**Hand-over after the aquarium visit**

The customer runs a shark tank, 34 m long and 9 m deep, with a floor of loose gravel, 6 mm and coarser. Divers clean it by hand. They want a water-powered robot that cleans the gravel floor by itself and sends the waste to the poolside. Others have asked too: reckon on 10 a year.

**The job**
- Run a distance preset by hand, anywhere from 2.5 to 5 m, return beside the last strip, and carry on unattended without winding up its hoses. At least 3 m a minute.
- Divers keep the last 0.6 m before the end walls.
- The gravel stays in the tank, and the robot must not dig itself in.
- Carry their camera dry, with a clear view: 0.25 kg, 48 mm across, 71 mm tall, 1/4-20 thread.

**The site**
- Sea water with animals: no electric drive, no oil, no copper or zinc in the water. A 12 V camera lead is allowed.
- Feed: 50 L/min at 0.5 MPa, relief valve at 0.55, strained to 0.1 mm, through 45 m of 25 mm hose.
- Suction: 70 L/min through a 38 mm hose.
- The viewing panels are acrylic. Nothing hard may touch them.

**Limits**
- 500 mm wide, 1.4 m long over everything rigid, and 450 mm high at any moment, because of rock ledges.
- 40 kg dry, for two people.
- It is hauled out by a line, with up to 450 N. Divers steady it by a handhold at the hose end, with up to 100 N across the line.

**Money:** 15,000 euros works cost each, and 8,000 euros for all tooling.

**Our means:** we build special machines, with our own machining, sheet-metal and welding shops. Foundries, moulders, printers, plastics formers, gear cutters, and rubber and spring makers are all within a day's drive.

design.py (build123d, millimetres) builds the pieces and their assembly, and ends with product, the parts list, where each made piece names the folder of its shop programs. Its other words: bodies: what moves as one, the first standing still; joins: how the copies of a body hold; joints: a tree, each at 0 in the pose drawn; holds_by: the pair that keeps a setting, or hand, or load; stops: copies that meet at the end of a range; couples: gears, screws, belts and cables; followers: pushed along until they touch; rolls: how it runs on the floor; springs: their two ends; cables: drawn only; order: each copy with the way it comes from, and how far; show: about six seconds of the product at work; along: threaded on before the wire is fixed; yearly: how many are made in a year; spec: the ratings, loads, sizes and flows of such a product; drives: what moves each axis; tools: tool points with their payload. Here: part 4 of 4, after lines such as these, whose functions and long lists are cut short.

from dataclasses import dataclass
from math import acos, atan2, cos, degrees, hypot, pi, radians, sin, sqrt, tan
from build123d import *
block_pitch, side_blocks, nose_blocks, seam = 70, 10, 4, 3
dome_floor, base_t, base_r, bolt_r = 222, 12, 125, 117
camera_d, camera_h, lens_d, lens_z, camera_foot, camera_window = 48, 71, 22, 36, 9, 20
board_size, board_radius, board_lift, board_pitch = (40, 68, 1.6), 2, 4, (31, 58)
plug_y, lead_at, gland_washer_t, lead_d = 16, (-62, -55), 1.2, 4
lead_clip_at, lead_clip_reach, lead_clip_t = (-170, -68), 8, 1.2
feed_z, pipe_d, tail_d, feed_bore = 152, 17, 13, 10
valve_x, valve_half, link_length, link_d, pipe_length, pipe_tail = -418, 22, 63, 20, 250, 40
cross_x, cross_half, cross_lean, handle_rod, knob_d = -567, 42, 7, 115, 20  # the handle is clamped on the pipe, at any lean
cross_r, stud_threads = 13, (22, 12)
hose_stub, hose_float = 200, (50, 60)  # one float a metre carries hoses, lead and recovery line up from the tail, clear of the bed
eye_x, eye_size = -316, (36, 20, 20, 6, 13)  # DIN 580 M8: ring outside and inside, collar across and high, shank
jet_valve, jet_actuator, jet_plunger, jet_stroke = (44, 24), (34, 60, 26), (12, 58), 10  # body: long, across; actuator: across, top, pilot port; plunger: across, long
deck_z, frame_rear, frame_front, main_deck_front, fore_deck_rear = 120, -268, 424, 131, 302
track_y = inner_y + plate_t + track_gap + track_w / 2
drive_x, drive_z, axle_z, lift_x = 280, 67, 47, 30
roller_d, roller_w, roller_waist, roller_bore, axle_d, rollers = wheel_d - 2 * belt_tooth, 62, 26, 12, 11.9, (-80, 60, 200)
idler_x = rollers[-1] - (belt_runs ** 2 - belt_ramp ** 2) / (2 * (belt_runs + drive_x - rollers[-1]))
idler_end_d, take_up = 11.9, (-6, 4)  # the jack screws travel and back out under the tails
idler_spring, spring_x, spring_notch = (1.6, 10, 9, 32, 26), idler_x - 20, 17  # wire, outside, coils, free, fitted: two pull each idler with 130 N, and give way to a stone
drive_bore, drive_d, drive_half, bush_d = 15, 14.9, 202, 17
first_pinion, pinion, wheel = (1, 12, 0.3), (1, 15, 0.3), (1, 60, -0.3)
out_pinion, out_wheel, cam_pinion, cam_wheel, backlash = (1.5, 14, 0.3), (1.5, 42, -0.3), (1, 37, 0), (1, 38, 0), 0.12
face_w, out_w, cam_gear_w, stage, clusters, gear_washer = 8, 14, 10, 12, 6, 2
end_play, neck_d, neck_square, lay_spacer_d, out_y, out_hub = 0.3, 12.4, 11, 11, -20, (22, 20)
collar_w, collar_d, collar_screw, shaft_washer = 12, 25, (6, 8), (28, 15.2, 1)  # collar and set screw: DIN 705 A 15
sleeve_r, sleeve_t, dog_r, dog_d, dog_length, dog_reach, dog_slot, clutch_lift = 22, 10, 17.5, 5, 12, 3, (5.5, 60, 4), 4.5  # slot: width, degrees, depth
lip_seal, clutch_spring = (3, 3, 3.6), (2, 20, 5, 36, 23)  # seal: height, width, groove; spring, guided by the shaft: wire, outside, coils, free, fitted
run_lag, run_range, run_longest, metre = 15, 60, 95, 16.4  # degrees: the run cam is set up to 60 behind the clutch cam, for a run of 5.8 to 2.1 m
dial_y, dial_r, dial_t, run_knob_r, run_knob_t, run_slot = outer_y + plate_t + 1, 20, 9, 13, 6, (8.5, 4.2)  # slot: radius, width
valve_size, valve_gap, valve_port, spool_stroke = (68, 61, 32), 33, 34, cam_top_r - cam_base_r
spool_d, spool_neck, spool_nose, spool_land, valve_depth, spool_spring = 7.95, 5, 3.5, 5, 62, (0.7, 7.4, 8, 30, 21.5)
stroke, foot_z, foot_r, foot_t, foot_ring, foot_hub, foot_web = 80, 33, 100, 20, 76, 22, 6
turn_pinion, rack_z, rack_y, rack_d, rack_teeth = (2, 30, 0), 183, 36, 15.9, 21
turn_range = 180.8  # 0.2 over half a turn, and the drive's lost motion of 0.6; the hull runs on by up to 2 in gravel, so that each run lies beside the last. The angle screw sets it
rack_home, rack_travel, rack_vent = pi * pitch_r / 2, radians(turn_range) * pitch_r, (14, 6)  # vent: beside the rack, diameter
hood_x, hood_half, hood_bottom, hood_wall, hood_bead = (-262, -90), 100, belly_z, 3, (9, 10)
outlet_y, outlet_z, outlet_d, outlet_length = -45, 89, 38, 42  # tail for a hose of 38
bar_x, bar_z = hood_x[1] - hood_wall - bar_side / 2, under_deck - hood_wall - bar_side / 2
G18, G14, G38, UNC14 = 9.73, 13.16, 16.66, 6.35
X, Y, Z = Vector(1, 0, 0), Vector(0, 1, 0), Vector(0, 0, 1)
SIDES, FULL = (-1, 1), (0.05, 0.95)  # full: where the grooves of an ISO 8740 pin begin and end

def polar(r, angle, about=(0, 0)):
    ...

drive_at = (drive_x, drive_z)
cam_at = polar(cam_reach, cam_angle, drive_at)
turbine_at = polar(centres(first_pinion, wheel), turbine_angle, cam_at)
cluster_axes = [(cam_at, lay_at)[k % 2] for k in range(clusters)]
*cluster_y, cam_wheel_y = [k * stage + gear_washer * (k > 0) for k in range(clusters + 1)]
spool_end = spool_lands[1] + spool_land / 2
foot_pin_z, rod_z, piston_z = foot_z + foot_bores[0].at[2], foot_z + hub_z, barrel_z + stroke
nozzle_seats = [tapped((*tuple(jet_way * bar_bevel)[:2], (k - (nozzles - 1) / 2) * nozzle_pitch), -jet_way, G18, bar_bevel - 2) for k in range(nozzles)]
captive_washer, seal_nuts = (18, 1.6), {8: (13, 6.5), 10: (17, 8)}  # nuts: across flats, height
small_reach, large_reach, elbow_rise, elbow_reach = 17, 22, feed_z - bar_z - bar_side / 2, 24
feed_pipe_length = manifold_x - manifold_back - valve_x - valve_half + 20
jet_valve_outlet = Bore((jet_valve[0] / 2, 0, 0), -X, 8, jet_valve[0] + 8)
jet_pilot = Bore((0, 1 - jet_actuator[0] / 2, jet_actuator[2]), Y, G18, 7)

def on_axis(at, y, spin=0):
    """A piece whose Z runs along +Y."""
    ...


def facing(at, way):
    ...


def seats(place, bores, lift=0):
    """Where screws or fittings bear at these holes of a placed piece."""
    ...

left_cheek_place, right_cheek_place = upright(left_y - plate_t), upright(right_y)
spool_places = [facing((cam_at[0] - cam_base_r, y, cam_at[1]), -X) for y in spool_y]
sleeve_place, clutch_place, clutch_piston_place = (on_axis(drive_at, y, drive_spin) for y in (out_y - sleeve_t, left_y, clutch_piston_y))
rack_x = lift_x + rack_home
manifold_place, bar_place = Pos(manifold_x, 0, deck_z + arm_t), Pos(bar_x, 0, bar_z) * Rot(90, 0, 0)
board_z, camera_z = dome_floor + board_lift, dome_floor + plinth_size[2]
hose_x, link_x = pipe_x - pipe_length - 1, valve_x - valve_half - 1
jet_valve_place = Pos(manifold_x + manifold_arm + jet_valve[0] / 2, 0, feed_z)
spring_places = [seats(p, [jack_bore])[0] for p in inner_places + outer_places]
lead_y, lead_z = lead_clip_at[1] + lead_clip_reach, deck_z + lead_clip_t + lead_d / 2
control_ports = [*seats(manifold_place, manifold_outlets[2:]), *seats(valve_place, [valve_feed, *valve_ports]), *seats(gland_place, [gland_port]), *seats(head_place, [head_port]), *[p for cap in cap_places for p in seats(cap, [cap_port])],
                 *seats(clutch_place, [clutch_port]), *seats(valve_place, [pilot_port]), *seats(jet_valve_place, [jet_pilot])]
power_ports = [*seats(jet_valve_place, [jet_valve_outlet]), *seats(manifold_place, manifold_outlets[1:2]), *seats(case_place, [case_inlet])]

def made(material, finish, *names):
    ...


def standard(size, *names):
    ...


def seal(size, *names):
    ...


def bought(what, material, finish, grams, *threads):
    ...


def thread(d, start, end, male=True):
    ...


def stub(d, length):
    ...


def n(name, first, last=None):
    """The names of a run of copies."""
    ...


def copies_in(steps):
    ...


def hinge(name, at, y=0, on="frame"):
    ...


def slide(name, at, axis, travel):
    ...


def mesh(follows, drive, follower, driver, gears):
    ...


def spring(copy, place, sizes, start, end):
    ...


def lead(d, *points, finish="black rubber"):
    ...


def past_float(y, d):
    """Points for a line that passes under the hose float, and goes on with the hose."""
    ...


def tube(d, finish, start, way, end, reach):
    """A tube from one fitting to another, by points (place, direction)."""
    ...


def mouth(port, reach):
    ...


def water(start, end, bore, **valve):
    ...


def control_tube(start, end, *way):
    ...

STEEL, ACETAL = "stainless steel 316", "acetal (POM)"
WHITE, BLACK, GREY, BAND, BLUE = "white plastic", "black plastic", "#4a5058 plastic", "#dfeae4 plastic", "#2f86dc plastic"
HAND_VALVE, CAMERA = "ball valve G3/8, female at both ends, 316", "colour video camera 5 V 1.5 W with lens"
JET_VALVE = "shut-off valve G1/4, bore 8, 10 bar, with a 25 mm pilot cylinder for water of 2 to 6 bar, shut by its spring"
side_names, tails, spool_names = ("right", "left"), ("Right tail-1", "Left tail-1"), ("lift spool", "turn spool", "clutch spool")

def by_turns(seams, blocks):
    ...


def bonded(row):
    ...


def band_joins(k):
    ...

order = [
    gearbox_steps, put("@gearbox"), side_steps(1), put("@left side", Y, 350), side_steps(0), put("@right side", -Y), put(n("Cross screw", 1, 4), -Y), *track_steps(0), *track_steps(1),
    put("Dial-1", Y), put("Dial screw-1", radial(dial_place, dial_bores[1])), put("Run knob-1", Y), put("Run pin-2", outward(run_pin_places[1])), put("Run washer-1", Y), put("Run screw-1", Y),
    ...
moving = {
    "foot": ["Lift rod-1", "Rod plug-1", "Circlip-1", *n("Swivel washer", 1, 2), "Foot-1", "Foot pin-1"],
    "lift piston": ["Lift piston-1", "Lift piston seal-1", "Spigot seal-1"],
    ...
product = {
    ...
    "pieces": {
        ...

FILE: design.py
        **made("stainless steel 304", "stainless steel", "Clutch spring", "Spool spring", "Idler spring"),
        # Screws in steel threads get threadlocker; throttle, stop and bar screws get PTFE tape
        **standard("ISO4762 M4x16", "Well screw", "Ring screw", "Tow screw"), **standard("ISO4762 M4x20", "Post screw"), **standard("ISO4762 M4x25", "Dome screw", "Saddle screw"),
        **standard("ISO4762 M3x25", "Plinth screw"), **standard("ISO4762 M4x55", "Manifold screw"),
        **standard("ISO4762 M5x20", "Cheek screw"), **standard("ISO4762 M5x50", "Jack screw"), **standard("ISO7089 M5", "Jack washer"), **standard("ISO4762 M5x110", "Lift tie"), **standard("ROD M5x135", "Turn tie"), **standard("ISO4032 M5", "Tie nut"),
        **standard("ISO4762 M6x60", "Head screw"), **standard("ISO7380 M4x10", "Nose screw", "Pan screw", "Clip screw"), **standard("ISO7380 M4x20", "Guard screw"),
        **standard("ISO7380 M4x12", "Float screw"), **standard("ISO7089 M4", "Float washer", "Run washer"), **standard("ISO7380 M10x16", "Bar screw"), **standard("ISO7045 M3x12", "Board screw"),
        **standard("ISO4032 M8", "Eye nut"), **standard("ISO10642 M4x12", "Lid screw"), **standard("ISO10642 M4x20", "Deck screw", "Clutch screw"), **standard("ISO10642 M4x35", "Case screw"),
        **standard("ISO10642 M5x20", "Pillar screw", "Valve screw"), **standard("ISO10642 M6x20", "Rack screw"), **standard("ISO4017 M8x110", "Angle screw"),
        **standard("ISO4026 M3x5", "Pinion screw"), **standard("ISO4026 M3x6", "Rotor screw"), **standard("ISO4026 M6x8", "Collar screw"),
        **standard("ISO7380 M4x14", "Run screw"), **standard("ISO4026 M4x10", "Dial screw"), **standard("ISO4026 M8x25", "Home screw"), **standard("ISO4026 M10x30", "Throttle screw"),
        **standard("TAPPING 4.2x19", "Hood screw"), **standard("TAPPING 3.5x13", "Skirt screw"), **standard("ROD M4x30", "Post stud"),
        **{name: bought("button head screw M6 x 20 with captive washer 18 x 1.6, A4", STEEL, "stainless steel", 7.5, stub(6, 20 - captive_washer[1])) for name in ("Cross screw", "Axle screw")},
        **{name: bought(f"sealing nut M{d} with polyamide ring, A4", STEEL, "stainless steel", grams, thread(d, [0, 0, 0], [0, 0, seal_nuts[d][1]], False)) for name, d, grams in (("Stop nut", 8, 5), ("Throttle nut", 10, 11))},
        **{name: bought(f"grooved pin {size}, A4", STEEL, "stainless steel", grams) for name, size, grams in (
            ("Drive pin", "ISO 8745 3 x 12", 0.7), ("Dog pin", "ISO 8745 5 x 12", 1.9), ("Cam pin", "ISO 8740 3 x 20", 1.1), ("Bar pin", "ISO 8742 3 x 20", 1.1),
            ("Sleeve pin", "ISO 8742 5 x 40", 6.3), ("Collar pin", "ISO 8742 4 x 24", 2.4), ("Foot pin", "ISO 8740 5 x 40", 6.3), ("Run pin", "ISO 8740 2 x 12", 0.3))},
        "Shear pin": bought("ribbed acetal shear pin 3 x 8", ACETAL, WHITE, 0.1),
        # O-rings are drawn round and uncompressed, those on the pistons stretched into their grooves
        **seal("209x3.53", "Dome seal"), **seal("20x2", "Pinion seal"), **seal("35x2.5", "Turn piston seal"), **seal("44x2", "Turn barrel seal"), **seal("56x2", "Lift barrel seal"),
        **seal("19.5x2.5", "Rod seal"), **seal("45x2.5", "Lift piston seal"), **seal("20.5x2", "Spigot seal"), **seal("7x1.5", "Rack seal"),
        "Outer lip seal": bought("piston lip seal 43 x 37 x 3", "rubber NBR", "black rubber", 1.3),
        "Inner lip seal": bought("rod lip seal 22 x 28 x 3", "rubber NBR", "black rubber", 0.9),
        "Handle rod": bought("stud M8 x 115 with plain shank, A4-80", STEEL, "blackened steel", 46, thread(8, [0, 0, stud_threads[0] - handle_rod], [0, 0, -handle_rod]), stub(8, stud_threads[1])),
        "Lifting eye": bought("eye bolt DIN 580 M8, A4", STEEL, "stainless steel", 60, stub(8, eye_size[4])),
        "Jet valve": bought(JET_VALVE, "PVC", GREY, 70, thread(G14, [-jet_valve[0] / 2, 0, 0], [-jet_valve[0] / 2 - 8, 0, 0]),
                            *[thread(d, list(b.at), list(Vector(b.at) + b.way * depth), False) for b, d, depth in ((jet_valve_outlet, G14, 10), (jet_pilot, G18, jet_pilot.depth))]),
        "Jet plunger": bought(JET_VALVE, STEEL, "stainless steel", 37),
        "Block dowel": bought("glass-fibre dowel 6 x 30", "PA6-GF30", WHITE, 1.2),
        "Gland washer": bought("flat sealing washer M12", "rubber NBR", "black rubber", 0.2),
        "Lead clip": bought("nylon P-clip for cable 4", "PA6", BLACK, 0.6),
        "Cable gland": {"bought": "GLAND M12", "material": "PA6", "finish": BLACK},
        "Camera": bought(CAMERA, "aluminium 6061-T6", "#c4c2c4 paint", 150, thread(UNC14, [0, 0, 0], [0, 0, 8], False)),
        "Lens": bought(CAMERA, "glass", "#15182a plastic", 15),
        "Camera screw": bought("camera screw 1/4-20 UNC x 3/8", STEEL, "stainless steel", 4, stub(UNC14, 9.5)),
        "Board spacer": bought("nylon spacer 6 x 3.2 x 4", "PA6", WHITE, 0.1),
        # Each plug is drawn as one block with its socket; only the socket is soldered
        "Lead plug": bought("JST PH keyed plug and side-entry socket, 4 poles, 2 A", "PA6", WHITE, 1),
        "Camera plug": bought("JST PH keyed plug and top-entry socket, 4 poles, 2 A", "PA6", WHITE, 1),
        "Feed pipe": bought("barrel nipple G3/8 x 150, 316", STEEL, "#8a7a48 paint", 135, thread(G38, [0, 0, 0], [0, 0, 12]), thread(G38, [0, 0, feed_pipe_length], [0, 0, feed_pipe_length - 12])),
        "Hand valve": bought(HAND_VALVE, STEEL, "stainless steel", 115, *[thread(G38, [0, 0, s * valve_half], [0, 0, s * (valve_half - 12)], False) for s in SIDES]),
        "Valve lever": bought(HAND_VALVE, STEEL, "#c8322a plastic", 15),
        "Link hose": bought("hose 17 x 20, as a chafing guard on the pipe", "TPU", "#8b4f3a rubber", 7),
        # Feed and waste hose are drawn as stubs. The feed hose is a whip of 1 m on 45 m of 25 bore
        "Feed hose": bought("reinforced water hose 13 x 20, 10 bar", "TPU", "#96523c rubber", 45),
        "Hose float": bought("hose float 50 x 60 for hose 20, closed-cell, for 20 m of water, 0.75 N of lift", "foam", BAND, 18),
        "Hose sleeve": bought("hose guard sleeve 20 x 22", "rubber EPDM", "black rubber", 5),
        "Link pad": bought("closed-cell foam sleeve 40 x 77 for pipe 17, with room for a clamp", "foam", BAND, 10),
        "Pipe pad": bought("closed-cell foam sleeve 30 x 99 for pipe 17", "foam", BAND, 7),
        "Hose pad": bought("closed-cell foam sleeve 40 x 49 for hose 22, with room for two clamps", "foam", BAND, 5),
        "Handle grip": bought("closed-cell foam grip 24 x 90 for rod 8, with room for a boss of 14", "foam", BAND, 5),
        "Handle pad": bought("closed-cell foam cap 32 for ball 20", "foam", BAND, 2),
        "Link clamp": bought("ear hose clamp 20, 316", STEEL, "stainless steel", 4),
        "Feed clamp": bought("ear hose clamp 22, 316", STEEL, "stainless steel", 5),
        "Waste hose": bought("floating pool suction hose 38 x 45, EVA", "TPE", "#22262c rubber", 30),
        "Waste clamp": bought("ear hose clamp 45, 316", STEEL, "stainless steel", 8),
        "Handle knob": bought("solid ball 20 with blind M8 thread, 316", STEEL, "stainless steel", 29, thread(8, [0, 0, -9], [0, 0, 2], False)),
        "Track": bought("polyurethane timing belt 70 T10 x 1250 with welded lugs", "TPU", "#24272b rubber", 610),
        "Bush": bought("flanged polymer bush 15 x 17 x 11, for water", "PA6", "#d8c070 plastic", 1),
        "Sprocket key": bought("feather key DIN 6885 A 5 x 5 x 40, 316", STEEL, "stainless steel", 8),
        "Collar": bought("set collar DIN 705 A 15, 316", STEEL, "stainless steel", 28, thread(collar_screw[0], [-collar_d / 2, 0, collar_w / 2], [-drive_bore / 2, 0, collar_w / 2], False)),
        "Thrust collar": bought("collar DIN 705 B 15, for a cross pin, 316", STEEL, "stainless steel", 28),
        "Thrust washer": bought("PTFE thrust washer 16 x 30 x 1", "PTFE", WHITE, 1),
        "Swivel washer": bought("PTFE thrust washer 21 x 30 x 1", "PTFE", WHITE, 0.8),
        "Shaft washer": bought("PTFE thrust washer 15 x 28 x 1", "PTFE", WHITE, 0.9),
        "Gear washer": bought("nylon washer 8 x 15 x 2", "PA6", WHITE, 0.3),
        "Circlip": bought("circlip DIN 471 20 x 1.2, stainless", "stainless spring steel 301", "stainless steel", 1.8),
        "Scraper": bought("polyurethane rod scraper 20 x 24 x 3.2", "TPU", "#2f86dc rubber", 1),
        "Control fitting": bought("push-in fitting G1/8 for tube 6, 316, 10 bar", STEEL, "stainless steel", 13, stub(G18, 6)),
        "Power fitting": bought("push-in fitting G1/4 for tube 12, 316, 10 bar", STEEL, "stainless steel", 30, stub(G14, 8)),
        "Case plug": bought("screw plug DIN 908 G1/8, 316", STEEL, "stainless steel", 7, stub(G18, 8)),
        "Jet elbow": bought("long push-in elbow G1/4 for tube 12, 10 bar", "PP", WHITE, 20, stub(G14, 8)),
        "Nozzle": bought("solid-stream nozzle G1/8, 2 mm", ACETAL, BLUE, 1.5, stub(G18, 6)),
        "Filter mesh": bought("polyester filter mesh, 5 mm openings", "PET", "light grey plastic", 5),
    },
    "bodies": {**moving, "frame": [copy for copy in copies_in(order) if not any(copy in body for body in moving.values())]},
    "joins": [
        *band_joins(0), *band_joins(1), *[[copy, "Nose bracket-1", "glue"] for copy in n("Nose block", 1, 4) + n("Nose seam", 2, 4)],  # polyurethane adhesive
        *bonded(by_turns(n("Nose seam", 1, nose_blocks + 1), n("Nose block", 1, nose_blocks))),
        *[[cap, "Float tube-1", "glue"] for cap in n("Float cap", 1, 2) + n("Float clip", 1, 2)], ["Filter mesh-1", "Filter frame-1", "glue"], ["Rod plug-1", "Lift rod-1", "glue"],
        *[[bush, side, "press"] for bush, side in zip(n("Bush", 1, 2), n("Outer plate", 1, 2))],
        *[[pin, "Clutch sleeve-1", "press"] for pin in n("Dog pin", 1, 3)], *[[pin, "Cam shaft-1", "press"] for pin in (*n("Cam pin", 1, 3), *n("Shear pin", 1, 2))], *[[pin, "Drive shaft-1", "press"] for pin in ("Sleeve pin-1", "Collar pin-1")],
        *[[pin, "Cam wheel-1", "press"] for pin in n("Shear pin", 1, 2)],
        *[[pin, "Output pinion-1", "press"] for pin in n("Drive pin", 1, 2)], ["Bar pin-1", "Square bar-1", "press"],
        *[["Foot pin-1", copy, "press"] for copy in ("Lift rod-1", "Rod plug-1", "Foot-1")], *[[pin, copy, "press"] for pin, hub in zip(n("Run pin", 1, 2), ("Run cam-1", "Run knob-1")) for copy in (hub, "Run rod-1")],
        *[[plug, "Camera board-1", "solder"] for plug in ("Lead plug-1", "Camera plug-1")],
        *[[clamp, "Link hose-1", "clamp"] for clamp in n("Link clamp", 1, 2)], ["Link hose-1", "Hose pipe-1", "crimp"],
        *[[clamp, "Hose sleeve-1", "clamp"] for clamp in n("Feed clamp", 1, 2)], ["Hose sleeve-1", "Feed hose-1", "crimp"], ["Feed hose-1", "Hose pipe-1", "crimp"], ["Hose float-1", "Feed hose-1", "press"],
        *[[pad, "Hose pipe-1", "press"] for pad in ("Link pad-1", "Pipe pad-1")], ["Hose pad-1", "Hose sleeve-1", "press"],
        *[[f"Handle grip-{k}", f"Handle rod-{k}", "press"] for k in (1, 2)], *[[f"Handle pad-{k}", f"Handle knob-{k}", "glue"] for k in (1, 2)], ["Waste clamp-1", "Waste hose-1", "clamp"], ["Waste hose-1", "Hood-1", "crimp"],
    ],
    "joints": [
        {"name": "turn", "type": "hinge", "on": "foot", "moves": "lift piston", "at": [lift_x, 0, piston_z], "axis": [0, 0, -1], "range": [0, turn_range]},
        {"name": "lift", "type": "slide", "on": "lift piston", "moves": "frame", "at": [lift_x, 0, piston_z], "axis": [0, 0, 1], "range": [0, stroke]},
        {"name": "spindle", "type": "hinge", "on": "frame", "moves": "spindle", "at": [lift_x, 0, rack_z], "axis": [0, 0, 1], "range": [0, turn_range]},
        hinge("tracks", drive_at),
        {"name": "turn rack", "type": "slide", "on": "frame", "moves": "rack", "at": [rack_x, rack_y, rack_z], "axis": [-1, 0, 0], "range": [0, rack_travel]},
        slide("clutch", clutch_piston_place.position, Y, clutch_lift), hinge("output wheel", drive_at, out_y, "clutch"),
        hinge("turbine", turbine_at), *[hinge(f"cluster {k}", at, y) for k, (at, y) in enumerate(zip(cluster_axes, cluster_y), 1)], hinge("cams", cam_at),
        *[slide(name, p.position, -X, spool_stroke) for name, p in zip(spool_names, spool_places)],
        *[slide(f"{side} tensioner", (idler_x, s * track_y, axle_z), X, take_up[1]) for side, s in zip(side_names, SIDES)],
        *[hinge(f"{side} idler", (idler_x, axle_z), s * track_y, f"{side} tensioner") for side, s in zip(side_names, SIDES)],
        *[hinge(f"roller {3 * k + i + 1}", (x, axle_z), s * track_y) for k, s in enumerate(SIDES) for i, x in enumerate(rollers)],
        slide("jet valve", jet_valve_place.position, -Z, jet_stroke),
        {**hinge("run setting", cam_at, dial_y, "cams"), "range": [run_lag - run_range, run_lag], "holds_by": ["Run knob-1", "Dial-1"]},
        {"name": "shut-off", "type": "hinge", "on": "frame", "moves": "lever", "at": [valve_x, 0, feed_z], "axis": [0, 0, -1], "range": [0, 90], "holds_by": ["Valve lever-1", "Hand valve-1"]},
    ],
    "stops": [{"joint": "lift", "at": 0, "between": ["Lift piston-1", "Turn head-1"]}, {"joint": "lift", "at": stroke, "between": ["Lift piston-1", "Lift gland-1"]},
              {"joint": "turn rack", "at": 0, "between": ["Rack screw-2", "Home screw-1"]}, {"joint": "turn rack", "at": rack_travel, "between": ["Rack screw-1", "Angle screw-1"]},
              {"joint": "clutch", "at": 0, "between": ["Output wheel-1", "Clutch sleeve-1"]}, {"joint": "clutch", "at": clutch_lift, "between": ["Clutch piston-1", "Clutch sleeve-1"]},
              *[{"joint": f"{side} tensioner", "at": at, "between": pair} for k, side in enumerate(side_names, 1) for at, pair in ((0, [f"Idler-{k}", f"Track-{k}"]), (take_up[1], [f"Idler axle-{k}", f"Inner plate-{k}"]))]],
    "couples": [
        {"follows": "output wheel", "drive": "tracks", "ratio": 1, "between": ["Output wheel-1", "Dog pin-1"]},
        mesh("cluster 2", "output wheel", "Output pinion-1", "Output wheel-1", (out_pinion, out_wheel)), mesh("cluster 1", "cluster 2", "Cluster pinion-1", "Cluster wheel-2", (pinion, wheel)),
        mesh("turbine", "cluster 1", "Turbine pinion-1", "Cluster wheel-1", (first_pinion, wheel)),
        *[mesh(f"cluster {k + 1}", f"cluster {k}", f"Cluster wheel-{k + 1}", f"Cluster pinion-{k}", (wheel, pinion)) for k in range(2, clusters)],
        mesh("cams", f"cluster {clusters}", "Cam wheel-1", "Cam pinion-1", (cam_wheel, cam_pinion)),
        {"follows": "spindle", "drive": "turn rack", "ratio": turn_range / rack_travel, "between": ["Turn pinion-1", "Rack-1"]},
        {"follows": "turn", "drive": "spindle", "ratio": 1, "between": ["Lift rod-1", "Square bar-1"]},
        *[{"follows": f"{side} idler", "drive": "tracks", "between": [f"Idler-{k + 1}", f"Sprocket-{k + 1}"], "belt": f"Track-{k + 1}"} for k, side in enumerate(side_names)],
        *[{"follows": f"roller {3 * k + i}", "drive": "tracks", "between": [f"Roller-{3 * k + i}", f"Sprocket-{k + 1}"], "belt": f"Track-{k + 1}"} for k in (0, 1) for i in (1, 2, 3)],
    ],
    "followers": [{"joint": "lift spool", "between": ["Spool-1", "Valve cam-1"], "toward": -1}, {"joint": "turn spool", "between": ["Spool-2", "Turn cam-1"], "toward": -1},
                  {"joint": "clutch spool", "between": ["Spool-3", "Clutch cam-1", "Run cam-1"], "toward": -1}],
    "springs": [*[spring(f"Spool spring-{k}", p * Pos(0, 0, spool_end), spool_spring, name, "frame") for k, (name, p) in enumerate(zip(spool_names, spool_places), 1)],
                *[spring(f"Idler spring-{k + 1}", p, idler_spring, "frame", f"{side_names[k % 2]} tensioner") for k, p in enumerate(spring_places)],
                spring("Clutch spring-1", on_axis(drive_at, shaft_washer[2]), clutch_spring, "output wheel", "tracks")],
    # With 0.3 MPa at the jet, the 4 mm turbine gives 0.17 N m at stall; after 60:1 at 60 per cent, 6 N m are left, and 4 at 1000 rpm. The belts slip on the bed at 4.4, so no slip clutch is needed.
    # At 0.3 MPa the lift piston gives 590 N, the clutch piston 320, and a turn piston 377, or 11 N m on the pinion. Of the two turn cylinders only the front one is named
    # The jet valve's pilot piston, 25 on a stem of 5, gives 141 N; its spring takes 60 of them.
    "drives": [{"joint": "tracks", "by": ["Turbine case-1", "Turbine rotor-1"], "rated": 4, "peak": 6, "speed": 100},
               {"joint": "clutch", "by": ["Clutch cylinder-1", "Clutch piston-1"], "rated": 200, "peak": 320, "speed": 10},
               {"joint": "lift", "by": ["Lift barrel-1", "Lift piston-1"], "rated": 500, "peak": 590, "speed": 20},
               {"joint": "turn rack", "by": ["Turn barrel-2", "Turn piston-2"], "rated": 300, "peak": 377, "speed": 10},
               {"joint": "jet valve", "by": ["Jet valve-1", "Jet plunger-1"], "rated": 60, "peak": 80, "speed": 20}],

    # Water, 44 L/min at 0.5 MPa from the poolside pump, which has a relief valve and a strainer of 0.1 mm: feed hose, hand valve (the stop: it cuts every drive), manifold.
    #   The line loses 0.14 MPa, manifold and tubes 0.05, which leaves 0.3 at jet and pistons; 0.43 while the jets are shut, as in every turn, and then the turbine goes a fifth faster.
    #   jets 23 L/min and turbine 18 L/min by tubes of 12; valve block 3 L/min by a tube of 6, each behind its throttle.
    #   lift spool: gland (foot in) and head (foot out); turn spool: rear and front cap; clutch spool: clutch cylinder (standing) and the jet valve's pilot (running). Exhaust goes to the tank.
    # Waste: a second poolside pump draws 60 L/min from the hood into its filter, so water flows in under the four skirts. The mesh holds back the gravel only.
    # Both hoses, the lead and the recovery line are strapped together. With their floats they lift 0.35 N a metre, so they rise from the tail to the surface and never lie in the lane.
    # The recovery line, 5 mm polyethylene rope, is spliced into the lifting eye: the robot is let down and hauled up by it, nose down.
    # Electric, for the camera only: isolated 12 V, 0.3 A by the lead along the feed hose (7.7 ohm there and back), so 9.7 V at the board's fuse; 5 V, 0.3 A from its regulator
    #   to the camera; the video signal returns by the same two cables. There is no electric drive, brake or encoder.
    "cables": [
        tube(12, "blue plastic", power_ports[0], [], facing((bar_x, 0, feed_z), -X), (large_reach, elbow_reach)),
        tube(12, "blue plastic", power_ports[1], [((-234.5, -87, feed_z), X - Y), ((-207, -98, feed_z), X), ((60, -98, feed_z), X)], power_ports[2], (large_reach, large_reach)),
        control_tube(0, 1, ((-204, 98, 148), X), ((90, 98, 140), X), ((150, 62, 128), (0.5, -0.75, -0.4))),
        control_tube(2, 7, ((148, -48, 150), -X), ((83, -69, 140), (-1, -0.2, -0.05)), ((52, -82, 136), (-1, -0.3, -0.3)), ((lift_x, -84, 112), -Z), ((lift_x, -84, 87), -Z)),
        control_tube(3, 8, ((128, -80, 170), (-0.85, -0.45, 0.15)), ((54, -102, 171.5), -X)),
        control_tube(4, 9, ((144, -30, 152), -X), ((70, -38, 146), -X), ((-20, -38, 146), -X), ((-104, -33, rack_z), -X)),
        control_tube(5, 10, ((170, -42, 160), (0.4, 0.1, 0.9))),
        control_tube(6, 11, ((184, -24, 150), X), ((254, -54, 136), (1, -0.35, -0.15))),
        control_tube(12, 13, ((172, -1, 145), (-0.2, 1, 0)), ((142, 21, 140), (-1, -0.1, -0.1)), ((70, -38, 132), (-1, -0.2, 0)), ((-20, -38, 132), -X), ((-110, -42, 138), (-1, -0.2, 0.25)), ((-164, -60, 170), (-1, 0, 0.4))),
        lead(lead_d, ((-board_size[0] / 2, -plug_y, 230), -X), ((-30, -plug_y, 230), -X), ((-52, -36, 241), (-0.5, -0.85, 0)), ((*lead_at, dome_floor), -Z), ((*lead_at, 186), -Z), ((-90, lead_y, 144), (-1, 0, -0.7)),
             *[((lead_clip_at[0] + x, lead_y, lead_z), -X) for x in (15, -15)], ((-270, lead_y, lead_z + 2), -X), ((-340, -10, 135), (-1, 0.9, 0.05)), ((-385, 27, 138), -X), ((-480, 25, 138), -X), ((cross_x, 8, 130), -X), ((-660, 8, 130), -X), ((-750, 8, 130), -X), *past_float(8, lead_d)),
        lead(1.5, ((0, plug_y, board_z + board_size[2] + 8), Z), ((6, plug_y, 241.5), X), ((18, 2, 238), (0, -1, -0.3)), ((8, -plug_y, 236), -X), ((0, -plug_y, 244), Z), ((0, -plug_y, camera_z + 4), Z)),
        lead(5, ((eye_x - eye_size[0] / 2, 0, deck_z - eye_size[0] / 2), -X), ((-400, 0, 108), (-1, 0, 0.05)), ((-480, 0, 113), (-1, 0, 0.2)), ((cross_x, 0, 128), -X), ((-690, 0, 128), -X), ((-750, 0, 128), -X), *past_float(0, 5)),
    ],
    "order": order,
    "show": [{"move": {"tracks": 720}, "seconds": 1.8, "steady": True}, {"move": {"clutch": clutch_lift, "jet valve": jet_stroke}, "seconds": 0.2}, {"move": {"lift": stroke}, "seconds": 0.9},
             {"move": {"turn rack": rack_travel}, "seconds": 2}, {"move": {"lift": 0}, "seconds": 0.9}, {"move": {"clutch": 0, "jet valve": 0}, "seconds": 0.2}],
    "rolls": {"along": [1, 0, 0], "wheels": [["tracks", "Sprocket-1", "Sprocket-2"]], "driven_by": "tracks"},
    "tools": [{"on": "Dome base-1", "at": [0, 0, camera_z + lens_z], "payload_kg": 0.25}],
    "spec": {
        "grams": 30000,
        "work": [{"drive": "lift", "by": "fluid", "out": "lift", "travel": stroke, "newtons": 300, "rated": 590},
                 {"drive": "turn rack", "by": "fluid", "out": "turn", "travel": turn_range, "newtons": 5000, "rated": 377}],
        "loads": [*[{"in": copy, "bar": 5.5} for copy in ("Manifold-1", "Lift barrel-1", "Turn barrel-2")],  # the relief valve's setting
                  {"on": "Lifting eye-1", "newtons": 450, "way": [-1, 0, 0]}],  # hoisted out, with the water that it holds
        "mates": [["Manifold-1", "G3/8"], ["Camera-1", "1/4-20"]],
        "flows": [water([hose_x - hose_stub + 5, 0, feed_z], mouth(power_ports[1], large_reach), 7, open={"shut-off": 0}, shut={"shut-off": 90}),
                  water([hose_x - hose_stub + 5, 0, feed_z], mouth(power_ports[0], large_reach), 7, open={"jet valve": 0}, shut={"jet valve": jet_stroke}),
                  water(mouth(power_ports[2], large_reach), list((left_cheek_place * Pos(*polar(20, 0, turbine_at), 2)).position), 2.5),
                  water([bar_x - elbow_reach + 2, 0, feed_z], mouth(seats(bar_place, nozzle_seats)[0], 11), 1.5),
                  water(mouth(control_ports[1], small_reach), mouth(control_ports[2], small_reach), 1),
                  {**water([hood_x[0] + 20, outlet_y, outlet_z], [frame_rear - 70, outlet_y, outlet_z], 30), "bar": 0.2}],
    },
}
